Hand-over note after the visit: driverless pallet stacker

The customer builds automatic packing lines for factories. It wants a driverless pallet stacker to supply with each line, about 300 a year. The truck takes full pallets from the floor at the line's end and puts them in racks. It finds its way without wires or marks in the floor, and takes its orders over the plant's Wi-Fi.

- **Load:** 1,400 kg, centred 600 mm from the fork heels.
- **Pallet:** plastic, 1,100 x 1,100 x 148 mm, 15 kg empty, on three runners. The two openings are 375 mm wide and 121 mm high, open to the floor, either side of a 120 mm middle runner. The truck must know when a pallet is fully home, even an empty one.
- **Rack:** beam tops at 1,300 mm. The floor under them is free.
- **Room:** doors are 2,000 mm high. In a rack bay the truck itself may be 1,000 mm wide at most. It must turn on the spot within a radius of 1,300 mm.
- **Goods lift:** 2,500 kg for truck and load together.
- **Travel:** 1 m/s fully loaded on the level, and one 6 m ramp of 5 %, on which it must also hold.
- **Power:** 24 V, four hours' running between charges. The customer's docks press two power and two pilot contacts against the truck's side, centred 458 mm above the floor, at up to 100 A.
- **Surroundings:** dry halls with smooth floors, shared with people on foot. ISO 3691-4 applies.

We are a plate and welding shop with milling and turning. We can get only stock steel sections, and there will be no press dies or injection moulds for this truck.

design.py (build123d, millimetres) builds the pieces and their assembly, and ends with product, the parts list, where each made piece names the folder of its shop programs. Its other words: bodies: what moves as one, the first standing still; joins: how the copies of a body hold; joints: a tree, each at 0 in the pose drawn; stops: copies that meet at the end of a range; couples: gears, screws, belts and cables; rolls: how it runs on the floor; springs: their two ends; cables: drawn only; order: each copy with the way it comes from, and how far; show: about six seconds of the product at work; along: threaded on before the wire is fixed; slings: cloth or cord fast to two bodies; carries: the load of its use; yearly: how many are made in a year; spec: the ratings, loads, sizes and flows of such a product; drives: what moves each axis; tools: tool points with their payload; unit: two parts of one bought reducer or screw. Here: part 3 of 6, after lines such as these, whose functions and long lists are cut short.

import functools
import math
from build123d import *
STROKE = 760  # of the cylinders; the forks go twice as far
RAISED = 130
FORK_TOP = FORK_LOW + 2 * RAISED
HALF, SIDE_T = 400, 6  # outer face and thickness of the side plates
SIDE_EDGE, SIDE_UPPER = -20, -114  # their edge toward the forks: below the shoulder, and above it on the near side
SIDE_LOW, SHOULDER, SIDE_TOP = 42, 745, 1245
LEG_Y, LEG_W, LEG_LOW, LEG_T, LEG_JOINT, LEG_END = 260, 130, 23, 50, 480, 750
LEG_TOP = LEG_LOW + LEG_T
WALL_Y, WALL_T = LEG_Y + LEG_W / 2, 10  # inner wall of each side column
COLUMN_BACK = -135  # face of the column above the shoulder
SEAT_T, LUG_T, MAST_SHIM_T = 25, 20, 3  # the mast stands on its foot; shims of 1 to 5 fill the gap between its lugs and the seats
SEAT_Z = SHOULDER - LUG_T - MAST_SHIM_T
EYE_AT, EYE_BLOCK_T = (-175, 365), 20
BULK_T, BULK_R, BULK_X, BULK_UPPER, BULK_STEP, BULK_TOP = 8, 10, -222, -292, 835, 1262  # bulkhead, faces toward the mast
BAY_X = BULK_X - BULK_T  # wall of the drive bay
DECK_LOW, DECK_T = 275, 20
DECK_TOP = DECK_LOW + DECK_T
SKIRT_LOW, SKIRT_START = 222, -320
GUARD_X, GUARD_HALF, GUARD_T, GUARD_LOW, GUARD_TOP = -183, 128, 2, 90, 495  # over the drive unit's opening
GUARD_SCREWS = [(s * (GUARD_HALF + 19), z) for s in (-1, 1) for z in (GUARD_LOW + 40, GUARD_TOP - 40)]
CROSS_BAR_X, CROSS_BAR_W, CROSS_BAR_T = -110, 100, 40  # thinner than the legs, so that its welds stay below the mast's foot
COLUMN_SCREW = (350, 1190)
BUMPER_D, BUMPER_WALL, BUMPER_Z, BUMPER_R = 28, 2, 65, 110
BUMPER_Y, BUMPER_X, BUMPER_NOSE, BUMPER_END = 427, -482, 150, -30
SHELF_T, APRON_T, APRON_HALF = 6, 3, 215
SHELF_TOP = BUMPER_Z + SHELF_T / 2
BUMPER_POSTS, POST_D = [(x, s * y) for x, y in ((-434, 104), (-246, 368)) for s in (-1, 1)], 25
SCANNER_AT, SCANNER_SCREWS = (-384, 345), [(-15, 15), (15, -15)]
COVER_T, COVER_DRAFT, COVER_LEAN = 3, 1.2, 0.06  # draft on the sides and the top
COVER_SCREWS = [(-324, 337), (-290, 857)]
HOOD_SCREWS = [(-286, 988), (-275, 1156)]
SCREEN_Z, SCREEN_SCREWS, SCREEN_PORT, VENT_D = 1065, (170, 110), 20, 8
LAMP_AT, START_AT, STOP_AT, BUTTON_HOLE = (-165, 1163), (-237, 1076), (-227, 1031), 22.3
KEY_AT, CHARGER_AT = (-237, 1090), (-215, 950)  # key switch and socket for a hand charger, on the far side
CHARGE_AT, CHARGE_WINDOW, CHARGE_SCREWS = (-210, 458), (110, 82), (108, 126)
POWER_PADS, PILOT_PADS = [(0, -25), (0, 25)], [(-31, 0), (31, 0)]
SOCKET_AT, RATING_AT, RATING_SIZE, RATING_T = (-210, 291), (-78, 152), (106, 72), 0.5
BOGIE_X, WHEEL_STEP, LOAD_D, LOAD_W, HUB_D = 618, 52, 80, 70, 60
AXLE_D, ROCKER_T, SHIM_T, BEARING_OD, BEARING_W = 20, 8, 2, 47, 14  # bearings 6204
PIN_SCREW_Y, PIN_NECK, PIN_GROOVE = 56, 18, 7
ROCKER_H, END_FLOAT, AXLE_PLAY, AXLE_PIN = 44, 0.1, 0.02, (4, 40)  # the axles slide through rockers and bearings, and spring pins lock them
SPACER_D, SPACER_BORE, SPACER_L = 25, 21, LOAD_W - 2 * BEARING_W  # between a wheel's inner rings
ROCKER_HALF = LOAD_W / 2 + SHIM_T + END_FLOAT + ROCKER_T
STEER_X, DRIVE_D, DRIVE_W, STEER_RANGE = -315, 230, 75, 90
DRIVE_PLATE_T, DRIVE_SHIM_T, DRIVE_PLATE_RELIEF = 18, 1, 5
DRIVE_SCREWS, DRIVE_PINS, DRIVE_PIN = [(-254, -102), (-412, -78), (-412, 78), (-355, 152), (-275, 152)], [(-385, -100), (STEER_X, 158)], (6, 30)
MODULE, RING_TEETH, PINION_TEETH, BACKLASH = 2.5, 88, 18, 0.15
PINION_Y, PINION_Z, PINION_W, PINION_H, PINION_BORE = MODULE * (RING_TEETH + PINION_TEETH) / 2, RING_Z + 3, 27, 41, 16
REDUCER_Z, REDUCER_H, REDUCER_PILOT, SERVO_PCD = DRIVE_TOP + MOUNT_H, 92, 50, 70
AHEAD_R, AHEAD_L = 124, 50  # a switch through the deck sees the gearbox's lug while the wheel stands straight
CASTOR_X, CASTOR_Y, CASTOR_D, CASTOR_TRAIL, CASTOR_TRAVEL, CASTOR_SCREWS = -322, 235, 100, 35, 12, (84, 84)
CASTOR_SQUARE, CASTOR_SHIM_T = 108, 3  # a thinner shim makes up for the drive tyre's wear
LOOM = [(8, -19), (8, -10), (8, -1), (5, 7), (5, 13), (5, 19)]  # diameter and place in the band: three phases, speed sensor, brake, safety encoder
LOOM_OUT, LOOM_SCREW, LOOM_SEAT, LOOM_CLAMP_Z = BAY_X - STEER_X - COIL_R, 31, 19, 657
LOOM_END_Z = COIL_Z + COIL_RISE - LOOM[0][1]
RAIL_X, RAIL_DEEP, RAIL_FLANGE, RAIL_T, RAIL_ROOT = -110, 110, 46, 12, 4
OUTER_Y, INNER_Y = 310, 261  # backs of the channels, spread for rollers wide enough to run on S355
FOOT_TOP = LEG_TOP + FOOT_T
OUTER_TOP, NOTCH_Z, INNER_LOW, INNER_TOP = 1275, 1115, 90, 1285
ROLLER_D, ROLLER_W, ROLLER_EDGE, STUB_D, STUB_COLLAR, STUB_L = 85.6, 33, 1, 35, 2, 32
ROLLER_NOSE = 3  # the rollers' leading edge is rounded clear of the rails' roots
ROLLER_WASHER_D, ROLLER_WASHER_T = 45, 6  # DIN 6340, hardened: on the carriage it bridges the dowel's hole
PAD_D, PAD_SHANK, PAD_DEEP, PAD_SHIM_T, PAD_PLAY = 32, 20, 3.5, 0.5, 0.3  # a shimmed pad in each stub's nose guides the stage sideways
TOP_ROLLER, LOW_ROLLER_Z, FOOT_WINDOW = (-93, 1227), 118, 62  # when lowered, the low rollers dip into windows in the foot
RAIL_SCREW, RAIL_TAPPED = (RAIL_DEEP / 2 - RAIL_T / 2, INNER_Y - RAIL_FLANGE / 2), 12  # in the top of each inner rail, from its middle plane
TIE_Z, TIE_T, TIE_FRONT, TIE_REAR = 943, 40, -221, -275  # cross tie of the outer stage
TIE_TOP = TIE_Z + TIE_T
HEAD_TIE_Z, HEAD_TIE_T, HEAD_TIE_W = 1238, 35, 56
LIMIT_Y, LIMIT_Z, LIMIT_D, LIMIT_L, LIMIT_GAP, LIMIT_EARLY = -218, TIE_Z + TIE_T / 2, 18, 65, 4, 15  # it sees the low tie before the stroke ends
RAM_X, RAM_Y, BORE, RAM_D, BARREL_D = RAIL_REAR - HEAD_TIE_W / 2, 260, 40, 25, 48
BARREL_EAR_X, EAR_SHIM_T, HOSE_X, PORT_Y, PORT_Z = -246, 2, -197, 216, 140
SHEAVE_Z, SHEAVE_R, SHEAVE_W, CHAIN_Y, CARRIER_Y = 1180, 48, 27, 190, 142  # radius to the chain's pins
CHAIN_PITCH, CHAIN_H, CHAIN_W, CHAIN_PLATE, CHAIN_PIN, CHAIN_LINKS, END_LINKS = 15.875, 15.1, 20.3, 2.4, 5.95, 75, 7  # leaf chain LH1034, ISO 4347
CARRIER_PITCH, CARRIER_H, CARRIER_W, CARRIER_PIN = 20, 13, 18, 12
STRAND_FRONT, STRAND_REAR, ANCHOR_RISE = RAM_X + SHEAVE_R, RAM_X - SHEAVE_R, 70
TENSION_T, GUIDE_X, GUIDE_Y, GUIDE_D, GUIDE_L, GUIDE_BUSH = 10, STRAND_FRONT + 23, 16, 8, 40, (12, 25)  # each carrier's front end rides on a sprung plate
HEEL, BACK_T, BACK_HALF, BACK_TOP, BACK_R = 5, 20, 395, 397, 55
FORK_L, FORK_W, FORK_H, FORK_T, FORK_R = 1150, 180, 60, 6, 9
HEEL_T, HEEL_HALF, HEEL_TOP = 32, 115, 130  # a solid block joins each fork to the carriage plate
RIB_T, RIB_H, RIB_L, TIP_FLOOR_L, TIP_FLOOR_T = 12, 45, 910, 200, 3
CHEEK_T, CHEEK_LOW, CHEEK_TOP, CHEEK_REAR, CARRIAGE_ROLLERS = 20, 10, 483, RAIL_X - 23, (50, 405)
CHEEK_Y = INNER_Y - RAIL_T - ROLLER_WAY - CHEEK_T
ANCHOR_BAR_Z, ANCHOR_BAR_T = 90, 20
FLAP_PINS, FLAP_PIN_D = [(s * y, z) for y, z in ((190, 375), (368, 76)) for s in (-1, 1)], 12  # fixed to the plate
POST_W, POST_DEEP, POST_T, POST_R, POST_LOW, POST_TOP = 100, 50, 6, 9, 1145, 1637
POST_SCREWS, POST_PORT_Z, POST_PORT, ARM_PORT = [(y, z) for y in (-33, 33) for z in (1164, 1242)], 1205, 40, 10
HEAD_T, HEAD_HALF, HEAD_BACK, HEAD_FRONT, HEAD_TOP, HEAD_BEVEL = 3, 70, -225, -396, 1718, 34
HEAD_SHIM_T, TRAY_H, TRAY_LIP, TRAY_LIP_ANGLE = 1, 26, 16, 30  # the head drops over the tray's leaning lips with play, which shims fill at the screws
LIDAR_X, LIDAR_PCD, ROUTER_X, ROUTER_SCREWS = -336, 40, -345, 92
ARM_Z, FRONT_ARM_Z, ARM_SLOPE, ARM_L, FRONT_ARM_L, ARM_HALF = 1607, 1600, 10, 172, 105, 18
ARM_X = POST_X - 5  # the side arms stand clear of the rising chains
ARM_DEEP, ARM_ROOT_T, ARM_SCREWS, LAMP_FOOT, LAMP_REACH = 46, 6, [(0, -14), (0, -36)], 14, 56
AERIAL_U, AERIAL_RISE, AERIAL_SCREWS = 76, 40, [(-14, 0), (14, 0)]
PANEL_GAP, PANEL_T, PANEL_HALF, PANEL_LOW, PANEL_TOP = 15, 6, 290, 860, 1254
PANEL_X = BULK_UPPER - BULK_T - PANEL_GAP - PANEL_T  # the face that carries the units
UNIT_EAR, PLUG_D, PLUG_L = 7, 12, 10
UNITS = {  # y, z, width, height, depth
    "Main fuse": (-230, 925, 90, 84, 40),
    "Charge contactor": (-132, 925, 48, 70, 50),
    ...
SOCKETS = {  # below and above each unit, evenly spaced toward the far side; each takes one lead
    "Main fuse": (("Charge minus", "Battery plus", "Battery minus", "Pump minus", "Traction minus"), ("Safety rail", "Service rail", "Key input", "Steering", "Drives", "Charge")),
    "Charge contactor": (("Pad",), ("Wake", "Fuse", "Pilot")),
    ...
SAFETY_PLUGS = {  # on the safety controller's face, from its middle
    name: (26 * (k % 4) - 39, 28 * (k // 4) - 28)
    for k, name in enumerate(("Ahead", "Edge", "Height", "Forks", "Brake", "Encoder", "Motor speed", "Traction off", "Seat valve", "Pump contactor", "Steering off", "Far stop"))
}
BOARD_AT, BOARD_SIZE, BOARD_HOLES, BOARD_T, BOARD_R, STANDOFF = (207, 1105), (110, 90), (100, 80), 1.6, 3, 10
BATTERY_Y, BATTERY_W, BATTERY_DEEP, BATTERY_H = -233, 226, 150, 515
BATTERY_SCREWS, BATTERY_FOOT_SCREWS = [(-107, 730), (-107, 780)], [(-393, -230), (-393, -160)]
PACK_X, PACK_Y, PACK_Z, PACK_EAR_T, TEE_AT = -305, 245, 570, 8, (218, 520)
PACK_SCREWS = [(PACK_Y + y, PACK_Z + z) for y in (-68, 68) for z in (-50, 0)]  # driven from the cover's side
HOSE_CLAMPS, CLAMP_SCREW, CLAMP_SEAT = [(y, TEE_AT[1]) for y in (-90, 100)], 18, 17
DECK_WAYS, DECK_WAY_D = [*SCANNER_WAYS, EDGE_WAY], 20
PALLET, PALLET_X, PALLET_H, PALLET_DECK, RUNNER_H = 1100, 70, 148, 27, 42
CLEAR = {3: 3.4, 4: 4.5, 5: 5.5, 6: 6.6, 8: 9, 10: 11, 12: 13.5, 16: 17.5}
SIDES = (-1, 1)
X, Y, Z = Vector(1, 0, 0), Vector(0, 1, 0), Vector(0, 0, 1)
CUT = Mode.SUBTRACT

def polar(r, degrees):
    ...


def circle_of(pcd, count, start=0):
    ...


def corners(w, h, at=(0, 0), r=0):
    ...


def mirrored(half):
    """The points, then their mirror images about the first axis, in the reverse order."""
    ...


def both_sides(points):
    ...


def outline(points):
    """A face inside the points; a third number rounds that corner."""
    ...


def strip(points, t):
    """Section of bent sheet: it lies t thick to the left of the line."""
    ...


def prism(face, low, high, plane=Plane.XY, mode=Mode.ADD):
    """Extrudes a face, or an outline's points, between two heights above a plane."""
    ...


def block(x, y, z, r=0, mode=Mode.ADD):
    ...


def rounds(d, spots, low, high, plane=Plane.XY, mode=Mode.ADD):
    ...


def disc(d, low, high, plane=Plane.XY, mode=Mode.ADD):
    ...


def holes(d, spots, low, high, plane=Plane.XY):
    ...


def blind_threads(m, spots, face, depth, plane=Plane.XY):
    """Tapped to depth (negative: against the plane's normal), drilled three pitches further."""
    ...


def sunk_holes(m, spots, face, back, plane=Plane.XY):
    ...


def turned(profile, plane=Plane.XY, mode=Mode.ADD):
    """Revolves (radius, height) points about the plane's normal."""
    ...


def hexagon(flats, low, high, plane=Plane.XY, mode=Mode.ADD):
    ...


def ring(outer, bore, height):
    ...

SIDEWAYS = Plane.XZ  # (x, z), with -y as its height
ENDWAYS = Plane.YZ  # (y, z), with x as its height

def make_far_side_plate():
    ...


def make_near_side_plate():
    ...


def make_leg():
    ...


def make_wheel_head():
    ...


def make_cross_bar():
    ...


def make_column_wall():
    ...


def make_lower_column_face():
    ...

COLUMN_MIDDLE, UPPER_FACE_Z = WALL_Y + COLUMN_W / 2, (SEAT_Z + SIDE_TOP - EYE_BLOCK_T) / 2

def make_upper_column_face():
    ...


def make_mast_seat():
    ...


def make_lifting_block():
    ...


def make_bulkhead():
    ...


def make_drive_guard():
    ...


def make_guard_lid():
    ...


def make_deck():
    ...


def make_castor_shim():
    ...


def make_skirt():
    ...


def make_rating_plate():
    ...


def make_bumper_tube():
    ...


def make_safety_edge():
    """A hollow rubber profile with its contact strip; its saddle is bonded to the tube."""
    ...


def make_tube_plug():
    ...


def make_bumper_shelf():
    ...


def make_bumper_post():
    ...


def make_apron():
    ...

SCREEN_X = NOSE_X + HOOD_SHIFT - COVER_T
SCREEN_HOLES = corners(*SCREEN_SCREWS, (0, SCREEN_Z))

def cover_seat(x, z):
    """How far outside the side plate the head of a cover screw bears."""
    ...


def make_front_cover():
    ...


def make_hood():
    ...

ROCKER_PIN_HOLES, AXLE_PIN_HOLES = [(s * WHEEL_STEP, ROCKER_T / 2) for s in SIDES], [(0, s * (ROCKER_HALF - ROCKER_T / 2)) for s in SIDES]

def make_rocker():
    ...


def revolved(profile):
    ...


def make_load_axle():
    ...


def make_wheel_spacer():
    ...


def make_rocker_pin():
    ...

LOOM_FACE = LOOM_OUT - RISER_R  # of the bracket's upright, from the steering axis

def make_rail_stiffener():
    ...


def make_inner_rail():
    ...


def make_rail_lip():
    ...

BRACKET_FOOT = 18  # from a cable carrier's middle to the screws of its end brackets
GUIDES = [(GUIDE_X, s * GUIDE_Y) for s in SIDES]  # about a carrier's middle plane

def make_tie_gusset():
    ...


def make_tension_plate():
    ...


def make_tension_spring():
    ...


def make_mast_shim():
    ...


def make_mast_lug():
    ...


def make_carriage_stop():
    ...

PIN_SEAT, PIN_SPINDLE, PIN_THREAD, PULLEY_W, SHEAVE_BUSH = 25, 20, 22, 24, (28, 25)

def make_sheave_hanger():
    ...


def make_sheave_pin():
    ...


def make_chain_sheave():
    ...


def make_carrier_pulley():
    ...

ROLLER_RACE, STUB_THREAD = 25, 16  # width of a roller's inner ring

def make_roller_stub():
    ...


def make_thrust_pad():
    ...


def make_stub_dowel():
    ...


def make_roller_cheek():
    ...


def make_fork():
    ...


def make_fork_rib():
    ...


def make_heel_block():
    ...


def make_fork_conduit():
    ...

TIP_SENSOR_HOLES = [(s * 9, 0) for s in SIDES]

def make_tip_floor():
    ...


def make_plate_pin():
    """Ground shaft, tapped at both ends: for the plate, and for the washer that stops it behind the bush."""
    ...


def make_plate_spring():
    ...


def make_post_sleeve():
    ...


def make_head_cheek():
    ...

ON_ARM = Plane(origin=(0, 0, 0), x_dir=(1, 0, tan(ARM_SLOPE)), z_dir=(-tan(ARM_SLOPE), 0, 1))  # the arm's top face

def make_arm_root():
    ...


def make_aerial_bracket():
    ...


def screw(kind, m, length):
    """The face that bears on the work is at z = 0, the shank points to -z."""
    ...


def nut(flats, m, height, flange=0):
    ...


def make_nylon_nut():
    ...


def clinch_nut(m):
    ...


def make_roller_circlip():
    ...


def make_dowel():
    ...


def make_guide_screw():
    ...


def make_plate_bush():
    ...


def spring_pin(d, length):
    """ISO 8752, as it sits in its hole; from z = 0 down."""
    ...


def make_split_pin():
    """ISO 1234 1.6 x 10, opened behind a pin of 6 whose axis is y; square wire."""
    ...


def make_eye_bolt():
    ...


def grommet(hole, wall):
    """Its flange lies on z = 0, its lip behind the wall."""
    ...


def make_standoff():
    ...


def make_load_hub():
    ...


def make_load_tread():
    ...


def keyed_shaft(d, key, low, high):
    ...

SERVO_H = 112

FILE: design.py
def make_servo_stator():
    with BuildPart() as servo:
        prism(Rot(0, 0, 45) * outline(corners(60, 60, r=6)), 0, 7)
        turned([(0, 7), (29, 7), (29, SERVO_H, 3), (0, SERVO_H)])
        holes(CLEAR[4], circle_of(SERVO_PCD, 4), 0, 7)
        turned([(0, -1), (8.55, -1), (8.55, 14.9), (16, 14.9), (16, 80.1), (0, 80.1)], mode=CUT)
    return servo.part


def make_servo_rotor():
    with BuildPart() as rotor:
        keyed_shaft(14, 5, -26, -3)
        disc(17, -3, 15)
        disc(31, 15, 80)
    return rotor.part


CASTOR_BASE, CASTOR_PISTON, CASTOR_CROWN, CASTOR_PLATE = 150, 185, 124, DECK_LOW - CASTOR_SHIM_T - 10  # heights above the floor


def make_castor_housing():
    with BuildPart() as housing:
        prism(corners(CASTOR_SQUARE, CASTOR_SQUARE, r=10), CASTOR_PLATE, DECK_LOW - CASTOR_SHIM_T)
        disc(64, CASTOR_BASE - 10, CASTOR_PLATE)
        disc(52, CASTOR_BASE, CASTOR_PLATE, mode=CUT)
        disc(32.1, CASTOR_BASE - 10, CASTOR_BASE, mode=CUT)
        holes(CLEAR[10], corners(*CASTOR_SCREWS), CASTOR_PLATE, DECK_LOW)
    return housing.part


def make_castor_plunger():
    top, pin = CASTOR_PLATE - CASTOR_TRAVEL, CASTOR_CROWN - 16
    return revolved([(0, pin - 4), (14, pin - 4), (14, pin - 0.1), (10, pin - 0.1), (10, CASTOR_CROWN), (16, CASTOR_CROWN), (16, CASTOR_BASE), (25.95, CASTOR_BASE), (25.95, CASTOR_PISTON), (14, CASTOR_PISTON), (14, top), (0, top)])


def make_castor_spring():
    with BuildPart() as spring:
        add(ring(46, 32, CASTOR_PLATE - CASTOR_PISTON))
    return spring.part


def make_castor_fork():
    axle = (-CASTOR_TRAIL, CASTOR_D / 2)
    with BuildPart() as fork:
        prism([(30, CASTOR_CROWN), (-44, CASTOR_CROWN), (axle[0] - 16, axle[1] - 16, 12), (axle[0] + 14, axle[1] - 16, 12), (30, CASTOR_CROWN - 20)], -28, 28, SIDEWAYS)
        block((-70, 40), (-22, 22), (0, CASTOR_CROWN - 16), mode=CUT)
        rounds(15, [axle], -33, 33, SIDEWAYS)
        disc(20.1, CASTOR_CROWN - 16, CASTOR_CROWN, mode=CUT)
    return fork.part


def make_castor_wheel():
    return revolved(mirrored([(7.55, 21.9), (16, 21.9), (16, 10), (36, 10), (38, 20), (CASTOR_D / 2, 20, 5)]))


def make_loom_clamp():
    """A split block that grips the motor's six leads in a row."""
    with BuildPart() as clamp:
        block((-8, 8), (-LOOM_SCREW - 7, LOOM_SCREW + 7), (0, LOOM_OUT + 9), r=2)
        for d, y in LOOM:
            holes(d, [(y, LOOM_OUT)], -8, 8, ENDWAYS)
        holes(CLEAR[5], both_sides([(0, LOOM_SCREW)]), 0, LOOM_SEAT)
        holes(9.5, both_sides([(0, LOOM_SCREW)]), LOOM_SEAT, LOOM_OUT + 9)
    return clamp.part


def make_ahead_switch():
    """Its sensing face is at z = 0, its lock nut on the deck."""
    with BuildPart() as switch:
        turned([(0, 0), (6, 0), (6, AHEAD_L - 8), (5, AHEAD_L - 8), (5, AHEAD_L), (0, AHEAD_L)])
        hexagon(17, DECK_T + 1, DECK_T + 5)
    return switch.part

# ======== Bought units: lift
def make_roller_outer():
    r, low, middle = ROLLER_D / 2, STUB_COLLAR, STUB_COLLAR + ROLLER_RACE / 2
    race = [(27.05, low + ROLLER_RACE), (27.05, middle + 3.5), (25.05, middle), (27.05, middle - 3.5), (27.05, low)]
    return revolved([(r, low, ROLLER_EDGE), (r, low + ROLLER_W, ROLLER_NOSE), (30, low + ROLLER_W), (30, low + ROLLER_RACE), *race])


def make_roller_inner():
    low, middle = STUB_COLLAR, STUB_COLLAR + ROLLER_RACE / 2
    return revolved([(STUB_D / 2, low), (27, low), (27, middle - 3.53), (24.98, middle), (27, middle + 3.53), (27, low + ROLLER_RACE), (STUB_D / 2, low + ROLLER_RACE)])


PISTON_LOW, PISTON_H, BARREL_TOP = FOOT_TOP + 25, 40, TIE_TOP + EAR_SHIM_T + 12


def lift_cylinder(side):
    """About its own axis, at its height above the floor; the port is inboard."""
    port = (HOSE_X - RAM_X, side * (PORT_Y - RAM_Y))
    with BuildPart() as barrel:
        disc(19.8, LEG_TOP + 2, FOOT_TOP)
        disc(BARREL_D, FOOT_TOP, BARREL_TOP)
        block((BARREL_EAR_X - RAM_X - 14, 0), (-18, 18), (TIE_TOP + EAR_SHIM_T, BARREL_TOP), r=6)
        block((port[0] - 11, port[0] + 11), (port[1] - side * 11, 0), (FOOT_TOP + 10, PORT_Z - 15))  # hose-burst valve
        hexagon(19, PORT_Z - 15, PORT_Z, Plane((*port, 0)))
        disc(BORE, PISTON_LOW, PISTON_LOW + PISTON_H + STROKE, mode=CUT)
        disc(RAM_D + 0.1, PISTON_LOW, BARREL_TOP, mode=CUT)
        holes(CLEAR[10], [(BARREL_EAR_X - RAM_X, 0)], TIE_TOP, BARREL_TOP)
    return barrel.part


def make_ram():
    with BuildPart() as ram:
        disc(BORE - 0.1, PISTON_LOW, PISTON_LOW + PISTON_H)
        disc(RAM_D, PISTON_LOW + PISTON_H, HEAD_TIE_Z)
        blind_threads(12, [(0, 0)], HEAD_TIE_Z, -26)
    return ram.part


ANCHOR_STUD, ANCHOR_HALF, ANCHOR_PIN_L, ANCHOR_NUT_H = 105, 11, 26, 10.8
STUD_PIN, STUD_PIN_Z = (3, 20), 6 - ANCHOR_RISE - ANCHOR_STUD  # a spring pin keeps the nuts on
INNER_PLATES, OUTER_PLATES = (-2, 0, 2), (-3, -1, 1, 3)  # lacing 3 x 4, in plates from the middle


def make_chain_anchor():
    """z = 0 at the chain's last pin; its comb takes the three inner plates, and the stud hangs down."""
    with BuildPart() as anchor:
        prism([(-9, -32), (9, -32), (9, CHAIN_H / 2, 7), (-9, CHAIN_H / 2, 7)], -ANCHOR_HALF, ANCHOR_HALF, SIDEWAYS)
        disc(12, -70 - ANCHOR_STUD, -32)
        for k in INNER_PLATES:
            block((-9, 9), ((k - 0.55) * CHAIN_PLATE, (k + 0.55) * CHAIN_PLATE), (-9, 9), mode=CUT)
        disc(6, -ANCHOR_HALF, ANCHOR_HALF, SIDEWAYS, CUT)
        holes(STUD_PIN[0], [(0, STUD_PIN_Z)], -6, 6, SIDEWAYS)
    return anchor.part


def make_anchor_pin():
    """Its head bears at z = 0."""
    r = CHAIN_PIN / 2
    with BuildPart() as pin:
        turned([(0, -2), (4.5, -2), (4.5, 0), (r, 0), (r, ANCHOR_PIN_L - 0.5), (r - 0.5, ANCHOR_PIN_L), (0, ANCHOR_PIN_L)])
        holes(1.6, [(0, 2 * ANCHOR_HALF + 1)], -r, r, SIDEWAYS)
    return pin.part


def make_chain_end():
    """A chain's last links, which never reach the sheave; z = 0 at the anchor's pin."""
    t, pins = CHAIN_PLATE - 0.1, [(0, k * CHAIN_PITCH) for k in range(1, END_LINKS + 1)]  # the plates have play
    with BuildSketch() as leaf:
        Rectangle(0.8 * CHAIN_H, CHAIN_PITCH)
        with GridLocations(0, CHAIN_PITCH, 1, 2):
            Circle(CHAIN_H / 2)
    with BuildPart() as chain:
        rounds(CHAIN_PIN, pins, -CHAIN_W / 2, CHAIN_W / 2, SIDEWAYS)
        for n in range(END_LINKS):
            for k in OUTER_PLATES if n % 2 else INNER_PLATES:
                prism(Pos(0, (n + 0.5) * CHAIN_PITCH) * leaf.face(), k * CHAIN_PLATE - t / 2, k * CHAIN_PLATE + t / 2, SIDEWAYS)
        disc(6, -CHAIN_W / 2, CHAIN_W / 2, SIDEWAYS, CUT)
    return chain.part


REAR_STRAND = SHEAVE_Z + RAISED - TIE_TOP - ANCHOR_RISE
FRONT_STRAND = CHAIN_LINKS * CHAIN_PITCH - REAR_STRAND - math.pi * SHEAVE_R
CHAIN_ENDS = [(STRAND_REAR, SHEAVE_Z + RAISED - REAR_STRAND), (STRAND_FRONT, SHEAVE_Z + RAISED - FRONT_STRAND)]
ANCHOR_SEATS = [(TIE_Z, TIE_TOP), (FORK_TOP + ANCHOR_BAR_Z, FORK_TOP + ANCHOR_BAR_Z + ANCHOR_BAR_T)]  # under and on the tie and the anchor bar
FRONT_END, REAR_END = ANCHOR_SEATS[1][1] + TENSION_T + ANCHOR_RISE, TIE_TOP + ANCHOR_RISE  # of the cable carriers
STRAND_ENDS = [(STRAND_REAR, REAR_END), (STRAND_FRONT, FRONT_END)]


def make_cable_carrier():
    """It rises from the carriage, wraps its pulley and drops to the mast's tie."""
    top, half = SHEAVE_Z + RAISED, CARRIER_W / 2
    front, wrap, rear = top - FRONT_END, math.pi * SHEAVE_R, top - REAR_END
    band = lambda high, r: strip([(RAM_X + r, FRONT_END), (RAM_X + r, top + r, r), (RAM_X - r, top + r, r), (RAM_X - r, REAR_END)], high)
    gaps = []
    for along in range(CARRIER_PITCH - round(front), round(wrap + rear) - 10, CARRIER_PITCH):
        angle = math.degrees(min(max(along, 0), wrap) / SHEAVE_R)
        x, z = polar(SHEAVE_R, angle)
        gaps.append(SIDEWAYS.location * Pos(RAM_X + x, top + z + min(along, 0) - max(along - wrap, 0)) * Rot(0, 0, angle))
    with BuildPart() as carrier:
        prism(band(CARRIER_H - 0.1, SHEAVE_R + CARRIER_H / 2), -half, half, SIDEWAYS)
        with Locations(gaps):
            Box(2 * CARRIER_H, 9, CARRIER_W - 5, mode=CUT)
        prism(band(CARRIER_H - 3.5, SHEAVE_R + CARRIER_H / 2 - 1.75), 2.5 - half, half - 2.5, SIDEWAYS, CUT)
        for s in SIDES:
            holes(4.2, [(x, z + CARRIER_PIN) for x, z in STRAND_ENDS], s * (half - 1), s * half, SIDEWAYS)
    return carrier.part


def make_carrier_bracket():
    """Its cheeks snap on to the carrier's last link; the cable leaves through the window."""
    half = CARRIER_W / 2
    with BuildPart() as bracket:
        block((-9, 9), (-11, 11), (0, ANCHOR_RISE))
        block((-9, 9), (-BRACKET_FOOT - 8, BRACKET_FOOT + 8), (0, 4))
        block((-4.7, 4.7), (2.5 - half, half - 2.5), (12, ANCHOR_RISE), mode=CUT)
        block((-4.7, 4.7), (-12, 12), (12, ANCHOR_RISE - 20), mode=CUT)
        for s in SIDES:
            block((-6, 6), (s * (half + 0.1), s * 11), (ANCHOR_RISE, ANCHOR_RISE + CARRIER_PIN + 5))
            rounds(4, [(0, ANCHOR_RISE + CARRIER_PIN)], s * (half - 0.5), s * (half + 0.1), SIDEWAYS)
        holes(CLEAR[6], both_sides([(0, BRACKET_FOOT)]), 0, 4)
    return bracket.part


PACK_FACE = BAY_X - PACK_X
PACK_HOLES = [(y - PACK_Y, z - PACK_Z) for y, z in PACK_SCREWS]
TEE = Vector(HOSE_X, *TEE_AT)
PACK_BOX, PACK_SOCKETS = -60, {"CAN": (-80, 90), "Contactor": (-70, 135)}  # on the face of the controller's box


def make_power_pack():
    """Motor, valve block with the gear pump, and tank, with a tee for the two hoses."""
    tee = TEE - Vector(PACK_X, PACK_Y, PACK_Z)
    with BuildPart() as pack:
        block((-55, PACK_FACE), (-55, 55), (-66, 16), r=4)
        rounds(20, [(tee.Y, tee.Z)], PACK_FACE, tee.X + 10, ENDWAYS)
        block((tee.X - 10, tee.X + 10), (tee.Y - 14, tee.Y + 10), (tee.Z - 14, tee.Z + 10), r=3)
        rounds(34, [(-32, -25), (5, -25)], -100, -55, ENDWAYS)  # coils of the seat valve and the proportional valve
        hexagon(22, -72, -55, Plane((0, 39, -25), Y, X))  # relief valve
        prism(corners(156, 72, (0, -25), 6), PACK_FACE - PACK_EAR_T, PACK_FACE, ENDWAYS)  # mounting plate
        holes(CLEAR[8], PACK_HOLES, PACK_FACE - PACK_EAR_T, PACK_FACE, ENDWAYS)
        turned([(0, 16), (57, 16), (57, 170), (58, 170), (58, 200, 8), (0, 200)])  # motor
        block((PACK_BOX, 30), (-98, -40), (50, 170), r=6)  # its contactor and speed controller
        rounds(PLUG_D, PACK_SOCKETS.values(), PACK_BOX - PLUG_L, PACK_BOX, ENDWAYS)
        rounds(8, [(-40, 0)], 200, 214)
        block((-66, 66), (-64, 64), (-266, -66), r=22)  # tank
        rounds(30, [(-20, -95)], -92, -65, ENDWAYS)  # filler
    return pack.part


def make_hose_clamp():
    with BuildPart() as clamp:
        block((-12, 12), (-12, CLAMP_SCREW + 9), (0, 35), r=2)
        holes(13.2, [(0, HOSE_X - BULK_X)], -12, 12, ENDWAYS)
        holes(CLEAR[6], [(0, CLAMP_SCREW)], 0, CLAMP_SEAT)
        holes(11, [(0, CLAMP_SCREW)], CLAMP_SEAT, 35)
    return clamp.part


# ======== Bought units: electrics
BATTERY_SOCKET_Y, BATTERY_SOCKETS = 90, {"CAN": 495, "Key": 470, "Wake": 445, "Charger": 420}  # on its front, above its foot
BATTERY_GRIPS, GRIP_Y, GRIP_OUT, BATTERY_EYES = (105, 185), (-12, 98), 29, [(-55, -70), (-55, 70)]
POWER_AT, POWER_SIZE, POWER_NOSE, POWER_L, POWER_POLES = (-BATTERY_DEEP - 14, 38, 290), (26, 55), (18, 47, 26), 53, (-12, 12)  # the SB175 socket's mouth, and its plug


def make_battery():
    """About the middle of its rear foot line."""
    half = BATTERY_W / 2
    with BuildPart() as pack:
        block((-BATTERY_DEEP, 0), (-half, half), (0, BATTERY_H), r=12)
        block((-4, 0), (0, half + 25), (415, 505))
        block((-BATTERY_DEEP - 25, -20), (-15, 90), (0, 4), r=5)
        (x, y, mouth), (thick, wide) = POWER_AT, POWER_SIZE
        block((x - thick / 2, -BATTERY_DEEP), (y - wide / 2, y + wide / 2), (mouth - 75, mouth))
        prism(corners(*POWER_NOSE[:2], (x, y), 2), mouth - POWER_NOSE[2], mouth, mode=CUT)
        rounds(PLUG_D, [(BATTERY_SOCKET_Y, z) for z in BATTERY_SOCKETS.values()], -BATTERY_DEEP - PLUG_L, -BATTERY_DEEP, ENDWAYS)
        for z in BATTERY_GRIPS:  # it is pulled out by these, on to a trolley
            grip = [(-BATTERY_DEEP, GRIP_Y[0]), *((-BATTERY_DEEP - GRIP_OUT - 6, y, 12) for y in GRIP_Y), (-BATTERY_DEEP, GRIP_Y[1])]
            prism(strip(grip, -8), z - 8, z + 8)
        for x, y in BATTERY_EYES:  # a hoist's hooks take the bars in these wells
            block((x - 25, x + 25), (y - 25, y + 25), (BATTERY_H - 40, BATTERY_H), r=8, mode=CUT)
            rounds(10, [(y, BATTERY_H - 7)], x - 25, x + 25, ENDWAYS)
        holes(CLEAR[8], [(y - BATTERY_Y, z - DECK_TOP) for y, z in BATTERY_SCREWS], -4, 0, ENDWAYS)
        holes(CLEAR[8], [(x - BAY_X, y - BATTERY_Y) for x, y in BATTERY_FOOT_SCREWS], 0, 4)
    return pack.part


def make_battery_plug():
    """z = 0 at the socket's mouth."""
    with BuildPart() as plug:
        prism(corners(*POWER_SIZE, r=3), 0, POWER_L)
        prism(corners(POWER_NOSE[0] + 0.06, POWER_NOSE[1], r=2), -POWER_NOSE[2], 0)
    return plug.part


def eared_box(width, height, depth, m=5, ear=UNIT_EAR):
    """A case on z = 0 with a screw ear at each side."""
    block((-width / 2, width / 2), (-height / 2, height / 2), (0, depth), r=3)
    block((-width / 2 - 2 * ear, width / 2 + 2 * ear), (-8, 8), (0, 4), r=3)
    holes(CLEAR[m], [(s * (width / 2 + ear), 0) for s in SIDES], 0, 4)


def sockets(name):
    """Each one's place from the unit's middle, and its way: down (-1) or up (1)."""
    width = UNITS[name][2]
    return {lead: ((2 * k + 1 - len(row)) * (width // (2 * len(row))), way) for row, way in zip(SOCKETS[name], SIDES) for k, lead in enumerate(row)}


def make_unit(name):
    """A unit on the panel; its x is the truck's -y, and its sockets stand at half its depth."""
    width, height, depth = UNITS[name][2:]
    with BuildPart() as unit:
        eared_box(width, height, depth)
        for y, way in sockets(name).values():
            rounds(PLUG_D, [(-y, depth / 2)], -way * height / 2, -way * (height / 2 + PLUG_L), SIDEWAYS)
        if name == "Safety controller":
            rounds(PLUG_D, [(-y, z) for y, z in SAFETY_PLUGS.values()], depth, depth + PLUG_L)
        if name == "Computer":
            for k in range(-5, 6):
                block((13 * k - 3, 13 * k + 3), (-height, height), (depth - 8, depth), mode=CUT)  # cooling fins
    return unit.part


def make_ground_bar():
    with BuildPart() as bar:
        block((-8, 8), (-36, 36), (0, 26))
        blind_threads(5, [(0, s * 27) for s in SIDES], 0, 12)
    return bar.part


def make_screen():
    with BuildPart() as screen:
        block((-100, 100), (-72, 72), (0, 18), r=10)
        block((-78, 78), (-45, 45), (17, 18), mode=CUT)
        blind_threads(4, corners(*SCREEN_SCREWS), 0, 9)
    return screen.part


BARREL_END, BLOCK_END = -16, -47  # of the 22 mm panel devices, behind the panel's face


def make_stop_body():
    return revolved([(0, BARREL_END), (11, BARREL_END), (11, 0), (17, 0), (17, 8), (21, 14), (21, 18), (9.1, 18), (9.1, 5), (0, 5)])


def make_stop_head():
    return revolved([(0, 10), (9, 10), (9, 27), (17, 27), (17, 41, 7), (0, 42)])


def make_start_body():
    return revolved([(0, BARREL_END), (11, BARREL_END), (11, 0), (15, 0), (15, 9, 1.5), (11.6, 9), (11.6, 1), (0, 1)])


def make_start_button():
    return revolved([(0, 4), (11.5, 4), (11.5, 10, 1), (0, 10)])


def make_key_lock():
    with BuildPart() as lock:
        disc(23, 1.1, 10)
        prism([(-4, 10), (4, 10), (4, 18), (11, 22, 3), (11, 42, 6), (-11, 42, 6), (-11, 22, 3), (-4, 18)], -1, 1, ENDWAYS)  # the key
    return lock.part


def make_contact_block():
    with BuildPart() as contacts:
        block((-15, 15), (-15, 15), (BARREL_END - 6, BARREL_END), r=2)
        block((-10, 10), (-19, 19), (BLOCK_END, BARREL_END - 6))
    return contacts.part


def make_status_lamp():
    return revolved([(0, -24), (11, -24), (11, 0), (22.5, 0), (22.5, 40, 4), (0, 40)])


def make_pendant_socket():
    with BuildPart() as socket:
        block((-17, 17), (-26, 26), (0, 9), r=3)
        disc(22, -22, 0)
    return socket.part


def make_charge_block():
    (w, h), (sw, sh) = CHARGE_WINDOW, CHARGE_SCREWS
    with BuildPart() as insulator:
        block((-sw / 2 - 9, sw / 2 + 9), (-sh / 2 - 9, sh / 2 + 9), (-SIDE_T - 12, -SIDE_T), r=6)
        block((4 - w / 2, w / 2 - 4), (3 - h / 2, h / 2 - 3), (-SIDE_T, 9), r=11)
        holes(5, corners(sw, sh), -SIDE_T - 12, -SIDE_T)
        blind_threads(4, POWER_PADS + PILOT_PADS, 9, -12)
    return insulator.part


def charge_pad(w, h):
    with BuildPart() as pad:
        block((-w / 2, w / 2), (-h / 2, h / 2), (0, 4), r=2)
        sunk_holes(4, [(0, 0)], 4, 0)
    return pad.part


def make_scanner():
    with BuildPart() as scanner:
        block((-21, 21), (-21, 21), (0, 16), r=5)
        turned([(0, 16), (17, 16), (17, 44), (24, 48), (29, 98, 2), (27, 101), (0, 101)])
        rounds(12, [(0, 28)], 10, 38, ENDWAYS)  # M12 plug
        blind_threads(4, SCANNER_SCREWS, 0, 9)
    return scanner.part


def make_lidar_body():
    with BuildPart() as lidar:
        turned([(0, 0), (33, 0), (33, 10), (20, 10), (20, 41), (37, 41), (37, 44), (26, 49), (0, 49)])
        blind_threads(4, circle_of(LIDAR_PCD, 3), 0, 7)
    return lidar.part


def make_lidar_window():
    return ring(64, 58, 31)


def small_case(width, height, depth, m, ear):
    with BuildPart() as case:
        eared_box(width, height, depth, m, ear)
    return case.part


def camera(spacing, depth):
    with BuildPart() as case:
        eared_box(spacing - 12, 28, depth, 5, 6)
        holes(12, [(-16, 0), (16, 0)], depth - 2, depth)
    return case.part


def make_aerial():
    return revolved([(0, -14), (6, -14), (6, 0), (22, 0), (22, 3), (20.5, 3), (16, 64, 4), (0, 64)])


LAMP_AXIS = Plane((LAMP_REACH + LAMP_FOOT, 0, -3), x_dir=Y, z_dir=(math.sin(math.radians(32)), 0, -math.cos(math.radians(32))))  # toward the floor


def make_projector():
    """z = 0 on the arm, about its screw."""
    with BuildPart() as lamp:
        block((-12, 30), (-14, 14), (0, 14), r=4)
        rounds(26, [(LAMP_FOOT + 22, -2)], -17, 17, SIDEWAYS)  # knuckle
        rounds(11, [(LAMP_FOOT + 20, 0)], -21, 21, SIDEWAYS)  # its pivot screw
        turned([(0, -29), (20, -29, 9), (28, 4, 20), (28, 22, 4), (0, 22)], LAMP_AXIS)
        hexagon(10, -33, -29, LAMP_AXIS)  # cable gland
        disc(8, -37, -33, LAMP_AXIS)
        blind_threads(6, [(0, 0)], 0, 10.5)
    return lamp.part


def make_projector_lens():
    with BuildPart() as lens:
        prism(corners(42, 26, r=8), 22, 25, LAMP_AXIS)
    return lens.part


def make_tip_sensor():
    with BuildPart() as sensor:
        block((-15, 15), (-11, 11), (0, 12), r=2)
        holes(3, TIP_SENSOR_HOLES, 0, 12)
        holes(5, [(-5, 6), (5, 6)], 14, 15, ENDWAYS)
    return sensor.part


def make_limit_switch():
    """Its sensing face is at z = 0."""
    return revolved([(0, -LIMIT_L), (LIMIT_D / 2, -LIMIT_L), (LIMIT_D / 2, 0, 0.5), (0, 0)])


def make_pallet_switch():
    """2 short of the plate when that is pushed home; it switches at 8, after 3 of the plate's 9."""
    tip = BACK_T + HEEL_T - 2
    return revolved([(0, -22), (5, -22), (5, -6), (8.5, -6), (8.5, 0), (6, 0), (6, tip), (0, tip)])


def make_pallet():
    half, top, side_gap, end_gap = PALLET / 2, PALLET_H - PALLET_DECK, (130, 380), (60, 435)
    runners, blocks = [(-half, -end_gap[1]), (-end_gap[0], end_gap[0]), (end_gap[1], half)], [(-half, -side_gap[1]), (-side_gap[0], side_gap[0]), (side_gap[1], half)]
    with BuildPart() as pallet:
        block((-half, half), (-half, half), (top - 22, PALLET_H), r=32)
        for s in SIDES:
            prism([(s * end_gap[0], 0), (s * end_gap[0], top, 21), (s * end_gap[1], top, 21), (s * end_gap[1], 0)], -half, half, ENDWAYS, CUT)
        for y in runners:
            block((-half, half), y, (0, top - 22), r=32)
        for s in SIDES:
            prism([(s * side_gap[0], RUNNER_H), (s * side_gap[0], top, 18), (s * (side_gap[1] + 8), top, 18), (s * (side_gap[1] - 8), RUNNER_H)], -half, half, SIDEWAYS, CUT)
            for x in (-side_gap[1] + 8, side_gap[0]):  # ramps into the side entries
                prism([(s * half, 8), (s * half, RUNNER_H), (s * (half - 40), RUNNER_H)], x, x + side_gap[1] - side_gap[0] - 8, ENDWAYS, CUT)
            block((-40, 40), (s * (half - 1), s * half), (72, 118), mode=CUT)  # label recess
        flutes, dimples = [], []
        for x0, x1 in blocks:
            for y0, y1 in runners:  # a band of flutes round the foot of each block, and dimples in its sides
                rim = outline(corners(x1 - x0 + 60 * (x0 < 0 < x1), y1 - y0, ((x0 + x1) / 2, (y0 + y1) / 2), 32)).outer_wire()
                count = round(rim.length / 26)
                spots = [(rim @ (k / count), rim % (k / count)) for k in range(count)]
                flutes += [Plane(p + Z * 4, x_dir=way, z_dir=Z) * Pos(-10, -3) * Solid.make_box(20, 6, RUNNER_H - 9) for p, way in spots if abs(p.X) < side_gap[0] - 10 or abs(p.X) > side_gap[1] + 32]
                dimples += [Pos(x, y, 64) * Solid.make_sphere(6) for x in (x0 + 36, x1 - 36) for y in (y0, y1)]
        add(flutes + dimples, mode=CUT)
        plugs = [(a * x, b * y) for a in SIDES for b in SIDES for x, y in ((465, 487), (210, 320), (305, 215))] + both_sides([(0, 487)])
        holes(34, plugs, PALLET_H - 2, PALLET_H)
        rounds(30, plugs, PALLET_H - 2, PALLET_H + 1)
        holes(12, plugs, PALLET_H - 4, PALLET_H + 1)
    return pallet.part


# ======== Places
def facing(point, axis):
    """A place whose z is the axis; on an upright face its y points up."""
    return Plane(point, x_dir=X if axis.Z else Z.cross(axis), z_dir=axis).location


def upright(y):
    return Pos(0, y, 0) * SIDEWAYS.location


def ending(x):
    return Pos(x, 0, 0) * ENDWAYS.location


def across(low, t):
    """Both sides' places of a plate drawn for the far side: the near one is turned over."""
    return [Pos(0, 0, low + t) * Rot(180, 0, 0), Pos(0, 0, low)]


def on(place, spots, z=0, flip=False):
    return [place * Pos(u, v, z) * Rot(180 * flip, 0, 0) for u, v in spots]


def on_side(side, spot, out=0):
    return facing((spot[0], side * (HALF + out), spot[1]), side * Y)


def toward_front(x, spots):
    return [facing((x, y, z), -X) for y, z in spots]


def toward_forks(x, spots):
    return [facing((x, y, z), X) for y, z in spots]


HERE = Location()
INNER, CARRIAGE, STEER = Pos(0, 0, RAISED), Pos(0, 0, FORK_TOP), Pos(STEER_X, 0, 0)
PINION = Pos(STEER_X, PINION_Y, 0)
PINION_TURN = Rot(0, 0, 90 + 180 / PINION_TEETH)  # a gap faces the ring's tooth
SERVO = PINION * Pos(0, 0, REDUCER_Z + REDUCER_H)
CASTORS = [Pos(CASTOR_X, s * CASTOR_Y, 0) for s in SIDES]
BOGIES = [facing((BOGIE_X, s * LEG_Y, LOAD_D / 2), s * Y) for s in SIDES]
LOAD_WHEELS = [bogie * Pos(s * WHEEL_STEP, 0, 0) for bogie in BOGIES for s in SIDES]
BEARING_SEATS = [wheel * Rot(flip, 0, 0) * Pos(0, 0, LOAD_W / 2 - BEARING_W) for wheel in LOAD_WHEELS for flip in (0, 180)]
ROLLERS = [*(facing((TOP_ROLLER[0], s * (OUTER_Y - RAIL_T), TOP_ROLLER[1]), -s * Y) for s in SIDES),
           *(INNER * facing((RAIL_X, s * INNER_Y, LOW_ROLLER_Z), s * Y) for s in SIDES),
           *(CARRIAGE * facing((RAIL_X, s * (CHEEK_Y + CHEEK_T), z), s * Y) for s in SIDES for z in CARRIAGE_ROLLERS)]
RAIL_TOPS = on(INNER, both_sides([(RAIL_X + RAIL_SCREW[0], RAIL_SCREW[1])]), INNER_TOP)
SHEAVE_AXIS = lambda y, s: INNER * facing((RAM_X, s * y, SHEAVE_Z), s * Y)
ANCHORS = [Pos(x, s * CHAIN_Y, z) for x, z in CHAIN_ENDS for s in SIDES]
ANCHOR_STUDS = [(x, s * CHAIN_Y, *seat) for (x, _), seat in zip(CHAIN_ENDS, ANCHOR_SEATS) for s in SIDES]
TENSIONERS = [CARRIAGE * Pos(0, s * CARRIER_Y, ANCHOR_BAR_Z + ANCHOR_BAR_T) for s in SIDES]
GUIDE_PLACES = [p for slide in TENSIONERS for p in on(slide, GUIDES)]
LOOM_CLAMPS = [Plane((STEER_X + LOOM_FACE, 0, LOOM_CLAMP_Z), Z, -X).location, facing((BAY_X, 0, LOOM_END_Z), -X)]
TIPS = [CARRIAGE * Pos(HEEL + FORK_L, s * LEG_Y, TIP_FLOOR_T - FORK_H) for s in SIDES]  # on top of the tip floors
ARMS = [Pos(ARM_X, -POST_W / 2, ARM_Z) * Rot(0, 0, -90), Pos(ARM_X, POST_W / 2, ARM_Z) * Rot(0, 0, 90), Pos(BULK_UPPER, 0, FRONT_ARM_Z) * Rot(0, 0, 180)]
HANDS = (1, -1, 1)  # the far arm's aerial and lead mirror the near one's
PROJECTORS = [arm * ON_ARM.location * Pos(length - LAMP_FOOT, 0, 0) for arm, length in zip(ARMS, (ARM_L, ARM_L, FRONT_ARM_L))]
AERIALS = [arm * ON_ARM.location * Pos(AERIAL_U, 0, 0) * Rot(0, 0, 90 - 90 * hand) for arm, hand in zip(ARMS[:2], HANDS)]
SCANNERS = [Pos(SCANNER_AT[0], s * SCANNER_AT[1], SHELF_TOP) for s in SIDES]
CHARGE, PACK, BATTERY = on_side(-1, CHARGE_AT), Pos(PACK_X, PACK_Y, PACK_Z), Pos(BAY_X, BATTERY_Y, DECK_TOP)
BOARD = facing((PANEL_X - STANDOFF, *BOARD_AT), -X)
UNIT_PLACE = {name: facing((PANEL_X, *sizes[:2]), -X) for name, sizes in UNITS.items()}
COVER_SEATS = [on_side(s, spot, cover_seat(*spot)) for s in SIDES for spot in COVER_SCREWS + HOOD_SCREWS]
FLAP_PLACES = [CARRIAGE * p for p in toward_forks(HEEL, FLAP_PINS)]

if __name__ == "__main__":
    leg, wheel_head, column_wall, lower_face, upper_face = make_leg(), make_wheel_head(), make_column_wall(), make_lower_column_face(), make_upper_column_face()
    mast_seat, lifting_block, bumper_post, tube_plug, eye_bolt = make_mast_seat(), make_lifting_block(), make_bumper_post(), make_tube_plug(), make_eye_bolt()
    rocker, load_axle, rocker_pin, load_hub, load_tread = make_rocker(), make_load_axle(), make_rocker_pin(), make_load_hub(), make_load_tread()
    sleeve, head_shim, arm_root, head_nut, roof_nut = make_post_sleeve(), ring(10, 5, HEAD_SHIM_T), make_arm_root(), clinch_nut(5), clinch_nut(6)
    end_stop, conduit, hose_clamp, roller_washer = make_carriage_stop(), make_fork_conduit(), make_hose_clamp(), ring(ROLLER_WASHER_D, 17, ROLLER_WASHER_T)
    inner_race, outer_race, shim = ring(28.6, AXLE_D, BEARING_W), ring(BEARING_OD, 28.8, BEARING_W), ring(28, AXLE_D + 0.1, SHIM_T)
    castor_housing, castor_plunger, castor_spring, castor_fork, castor_wheel = make_castor_housing(), make_castor_plunger(), make_castor_spring(), make_castor_fork(), make_castor_wheel()
    inner_rail, rail_lip, mast_lug, hanger, ram = make_inner_rail(), make_rail_lip(), make_mast_lug(), make_sheave_hanger(), make_ram()
    stub, roller_inner, roller_outer, roller_clip = make_roller_stub(), make_roller_inner(), make_roller_outer(), make_roller_circlip()
    sheave_pin, sheave, pulley, sheave_bush, pin_washer = make_sheave_pin(), make_chain_sheave(), make_carrier_pulley(), ring(SHEAVE_BUSH[0], PIN_SEAT, SHEAVE_BUSH[1]), ring(30, 10.5, 2.5)
    carrier, carrier_bracket, anchor, anchor_nut = make_cable_carrier(), make_carrier_bracket(), make_chain_anchor(), nut(18, 12, ANCHOR_NUT_H)
    cheek, fork, rib, heel, tip_floor, tip_sensor = make_roller_cheek(), make_fork(), make_fork_rib(), make_heel_block(), make_tip_floor(), make_tip_sensor()
    flap_pin, flap_spring, flap_washer, mast_washer, washer = make_plate_pin(), make_plate_spring(), ring(24, 6.4, 1.6), ring(30, 17, 3), ring(16, 8.4, 1.6)
    head_cheek, aerial_bracket, aerial, projector, lens = make_head_cheek(), make_aerial_bracket(), make_aerial(), make_projector(), make_projector_lens()
    stop_body, stop_head, contacts, panel_nut, scanner = make_stop_body(), make_stop_head(), make_contact_block(), ring(29, 22, 6), make_scanner()

    wheel_nut, aerial_nut, spacer, standoff = nut(18, 12, 12, 26), nut(18, 12, 6), ring(16, 8.4, PANEL_GAP), make_standoff()
    wall_grommet, deck_grommet, post_grommet, tray_grommet = grommet(30, BULK_T), grommet(DECK_WAY_D, DECK_T), grommet(ARM_PORT, POST_T), grommet(8, HEAD_T)
    power_pad, pilot_pad, small_washer, panel_screw_nut = charge_pad(86, 19), charge_pad(38, 15), ring(12, 6.4, 1.6), make_nylon_nut()
    stub_dowel, thrust_pad, pad_shim, gusset, mast_shim = make_stub_dowel(), make_thrust_pad(), ring(28, PAD_SHANK + 0.2, PAD_SHIM_T), make_tie_gusset(), make_mast_shim()
    chain_end, anchor_pin, split_pin, ear_shim, foot_washer = make_chain_end(), make_anchor_pin(), make_split_pin(), ring(20, 10.5, EAR_SHIM_T), ring(24, 13, 2.5)
    tension_plate, tension_spring, guide_screw, guide_bush = make_tension_plate(), make_tension_spring(), make_guide_screw(), ring(GUIDE_BUSH[0], GUIDE_D + 0.1, GUIDE_BUSH[1])
    flap_bush, stop_washer, castor_shim, dowel, loom_clamp = make_plate_bush(), ring(18, 6.4, 1.6), make_castor_shim(), make_dowel(), make_loom_clamp()
    start_body, bracket_nut, capped_socket, stud_pin, stiffener = make_start_body(), nut(7, 4, 3.2), make_pendant_socket(), spring_pin(*STUD_PIN), make_rail_stiffener()
    wheel_spacer, axle_pin, drive_pin, drive_shim = make_wheel_spacer(), spring_pin(*AXLE_PIN), spring_pin(*DRIVE_PIN), ring(25, 10.5, DRIVE_SHIM_T)

    assembly = Compound(children=[
        *[Pos(0, s * LEG_Y, LEG_LOW) * leg for s in SIDES],  # Leg
        *[Pos(0, s * LEG_Y, LEG_LOW) * wheel_head for s in SIDES],  # Wheel head
        Pos(CROSS_BAR_X, 0, LEG_LOW + CROSS_BAR_T / 2) * make_cross_bar(),  # Cross bar-1
        upright(SIDE_T - HALF) * make_near_side_plate(),  # Near side plate-1
        upright(HALF) * make_far_side_plate(),  # Far side plate-1
        *[upright(y) * column_wall for y in (-WALL_Y, WALL_Y + WALL_T)],  # Column wall
        *[facing((SIDE_EDGE - WALL_T, s * COLUMN_MIDDLE, (SIDE_LOW + SEAT_Z - SEAT_T) / 2), X) * lower_face for s in SIDES],  # Lower column face
        *[facing((x, s * COLUMN_MIDDLE, UPPER_FACE_Z), s * X) * upper_face for s, x in zip(SIDES, (COLUMN_BACK, COLUMN_BACK - WALL_T))],  # Upper column face
        *[p * screw("cap", 6, 10) for p in toward_forks(COLUMN_BACK, [(s * COLUMN_SCREW[0], COLUMN_SCREW[1]) for s in SIDES])],  # Column screw
        *[p * mast_seat for p in across(SEAT_Z - SEAT_T, SEAT_T)],  # Mast seat
        *[p * lifting_block for p in across(SIDE_TOP - EYE_BLOCK_T, EYE_BLOCK_T)],  # Lifting block
        make_bulkhead(),  # Bulkhead-1
        make_drive_guard(),  # Drive guard-1
        Pos(0, 0, GUARD_TOP) * make_guard_lid(),  # Guard lid-1
        *[p * screw("button", 6, 8) for p in toward_forks(BULK_X + GUARD_T, GUARD_SCREWS)],  # Guard screw
        Pos(0, 0, DECK_LOW) * make_deck(),  # Deck-1
        Pos(0, 0, SKIRT_LOW) * make_skirt(),  # Skirt-1
        on_side(-1, RATING_AT) * make_rating_plate(),  # Rating plate-1
        *[p * eye_bolt for p in on(HERE, both_sides([EYE_AT]), SIDE_TOP)],  # Lifting eye
        Pos(0, 0, BUMPER_Z) * make_bumper_tube(),  # Bumper tube-1
        *[facing((BUMPER_END, s * BUMPER_Y, BUMPER_Z), X) * tube_plug for s in SIDES],  # Tube plug
        Pos(0, 0, BUMPER_Z) * make_safety_edge(),  # Safety edge-1
        Pos(0, 0, SHELF_TOP - SHELF_T) * make_bumper_shelf(),  # Bumper shelf-1
        *[p * bumper_post for p in on(HERE, BUMPER_POSTS, SHELF_TOP)],  # Bumper post
        Pos(0, 0, SHELF_TOP) * make_apron(),  # Apron-1
        *[p * screw("cap", 10, 40) for p in on(HERE, BUMPER_POSTS, DECK_TOP)],  # Bumper screw
        *[p * scanner for p in SCANNERS],  # Corner scanner
        *[p * screw("cap", 4, 12) for at in SCANNERS for p in on(at, SCANNER_SCREWS, -SHELF_T, True)],  # Scanner screw
        make_front_cover(),  # Front cover-1
        make_hood(),  # Hood-1
        *[p * small_washer for p in COVER_SEATS],  # Cover washer
        *[p * Pos(0, 0, 1.6) * screw("button", 6, 12) for p in COVER_SEATS],  # Cover screw
        facing((SCREEN_X, 0, SCREEN_Z), -X) * make_screen(),  # Screen-1
        *[p * screw("button", 4, 10) for p in toward_forks(SCREEN_X + COVER_T, SCREEN_HOLES)],  # Screen screw
        *[on_side(s, STOP_AT) * stop_body for s in SIDES],  # Stop body
        *[on_side(s, STOP_AT) * stop_head for s in SIDES],  # Stop head
        *[on_side(s, STOP_AT, -SIDE_T - 6) * panel_nut for s in SIDES],  # Stop nut
        *[on_side(s, STOP_AT) * contacts for s in SIDES],  # Stop contacts
        on_side(-1, START_AT) * start_body,  # Start body-1
        on_side(-1, START_AT) * make_start_button(),  # Start button-1
        on_side(-1, START_AT, -SIDE_T - 6) * panel_nut,  # Start nut-1
        on_side(-1, START_AT) * contacts,  # Start contacts-1
        on_side(1, KEY_AT) * start_body,  # Key body-1
        on_side(1, KEY_AT) * make_key_lock(),  # Key lock-1
        on_side(1, KEY_AT, -SIDE_T - 6) * panel_nut,  # Key nut-1
        on_side(1, KEY_AT) * contacts,  # Key contacts-1
        on_side(-1, LAMP_AT) * make_status_lamp(),  # Status lamp-1
        on_side(-1, LAMP_AT, -SIDE_T - 6) * panel_nut,  # Lamp nut-1
        on_side(-1, SOCKET_AT) * capped_socket,  # Pendant socket-1
        on_side(-1, SOCKET_AT, -SIDE_T - 6) * panel_nut,  # Socket nut-1
        on_side(1, CHARGER_AT) * capped_socket,  # Charger socket-1
        on_side(1, CHARGER_AT, -SIDE_T - 6) * panel_nut,  # Charger nut-1
        CHARGE * make_charge_block(),  # Charge block-1
        *[p * power_pad for p in on(CHARGE, POWER_PADS, 9)],  # Power pad
        *[p * pilot_pad for p in on(CHARGE, PILOT_PADS, 9)],  # Pilot pad
        *[p * screw("sunk", 4, 12) for p in on(CHARGE, POWER_PADS + PILOT_PADS, 13)],  # Pad screw
        *[p * screw("button", 5, 16) for p in on(CHARGE, corners(*CHARGE_SCREWS))],  # Charge screw
        *[bogie * Pos(0, 0, z) * rocker for bogie in BOGIES for z in (-ROCKER_HALF, ROCKER_HALF - ROCKER_T)],  # Rocker
        *[p * rocker_pin for p in BOGIES],  # Rocker pin
        *[Pos(BOGIE_X, s * LEG_Y + k * PIN_SCREW_Y, (LOAD_D + PIN_NECK) / 2 + 20) * screw("set", 6, 20) for s in SIDES for k in SIDES],  # Pin screw
        *[p * Rot(flip, 0, 0) * Pos(0, 0, ROCKER_HALF + 0.1) * shim for p in BOGIES for flip in (0, 180)],  # Rocker shim
        *[p * load_axle for p in LOAD_WHEELS],  # Load axle
        *[Pos(0, y, AXLE_PIN[1] / 2) * Pos(p.position) * axle_pin for p in LOAD_WHEELS for _, y in AXLE_PIN_HOLES],  # Axle pin
        *[p * Pos(0, 0, -SPACER_L / 2) * wheel_spacer for p in LOAD_WHEELS],  # Wheel spacer
        *[p * load_hub for p in LOAD_WHEELS],  # Load hub
        *[p * load_tread for p in LOAD_WHEELS],  # Load tread
        *[p * inner_race for p in BEARING_SEATS],  # Wheel bearing inner
        *[p * outer_race for p in BEARING_SEATS],  # Wheel bearing outer
        *[p * Pos(0, 0, BEARING_W) * shim for p in BEARING_SEATS],  # Wheel shim
        *[p * castor_housing for p in CASTORS],  # Castor housing
        *[p * castor_plunger for p in CASTORS],  # Castor plunger
        *[p * Pos(0, 0, CASTOR_PISTON) * castor_spring for p in CASTORS],  # Castor spring
        *[p * castor_fork for p in CASTORS],  # Castor fork
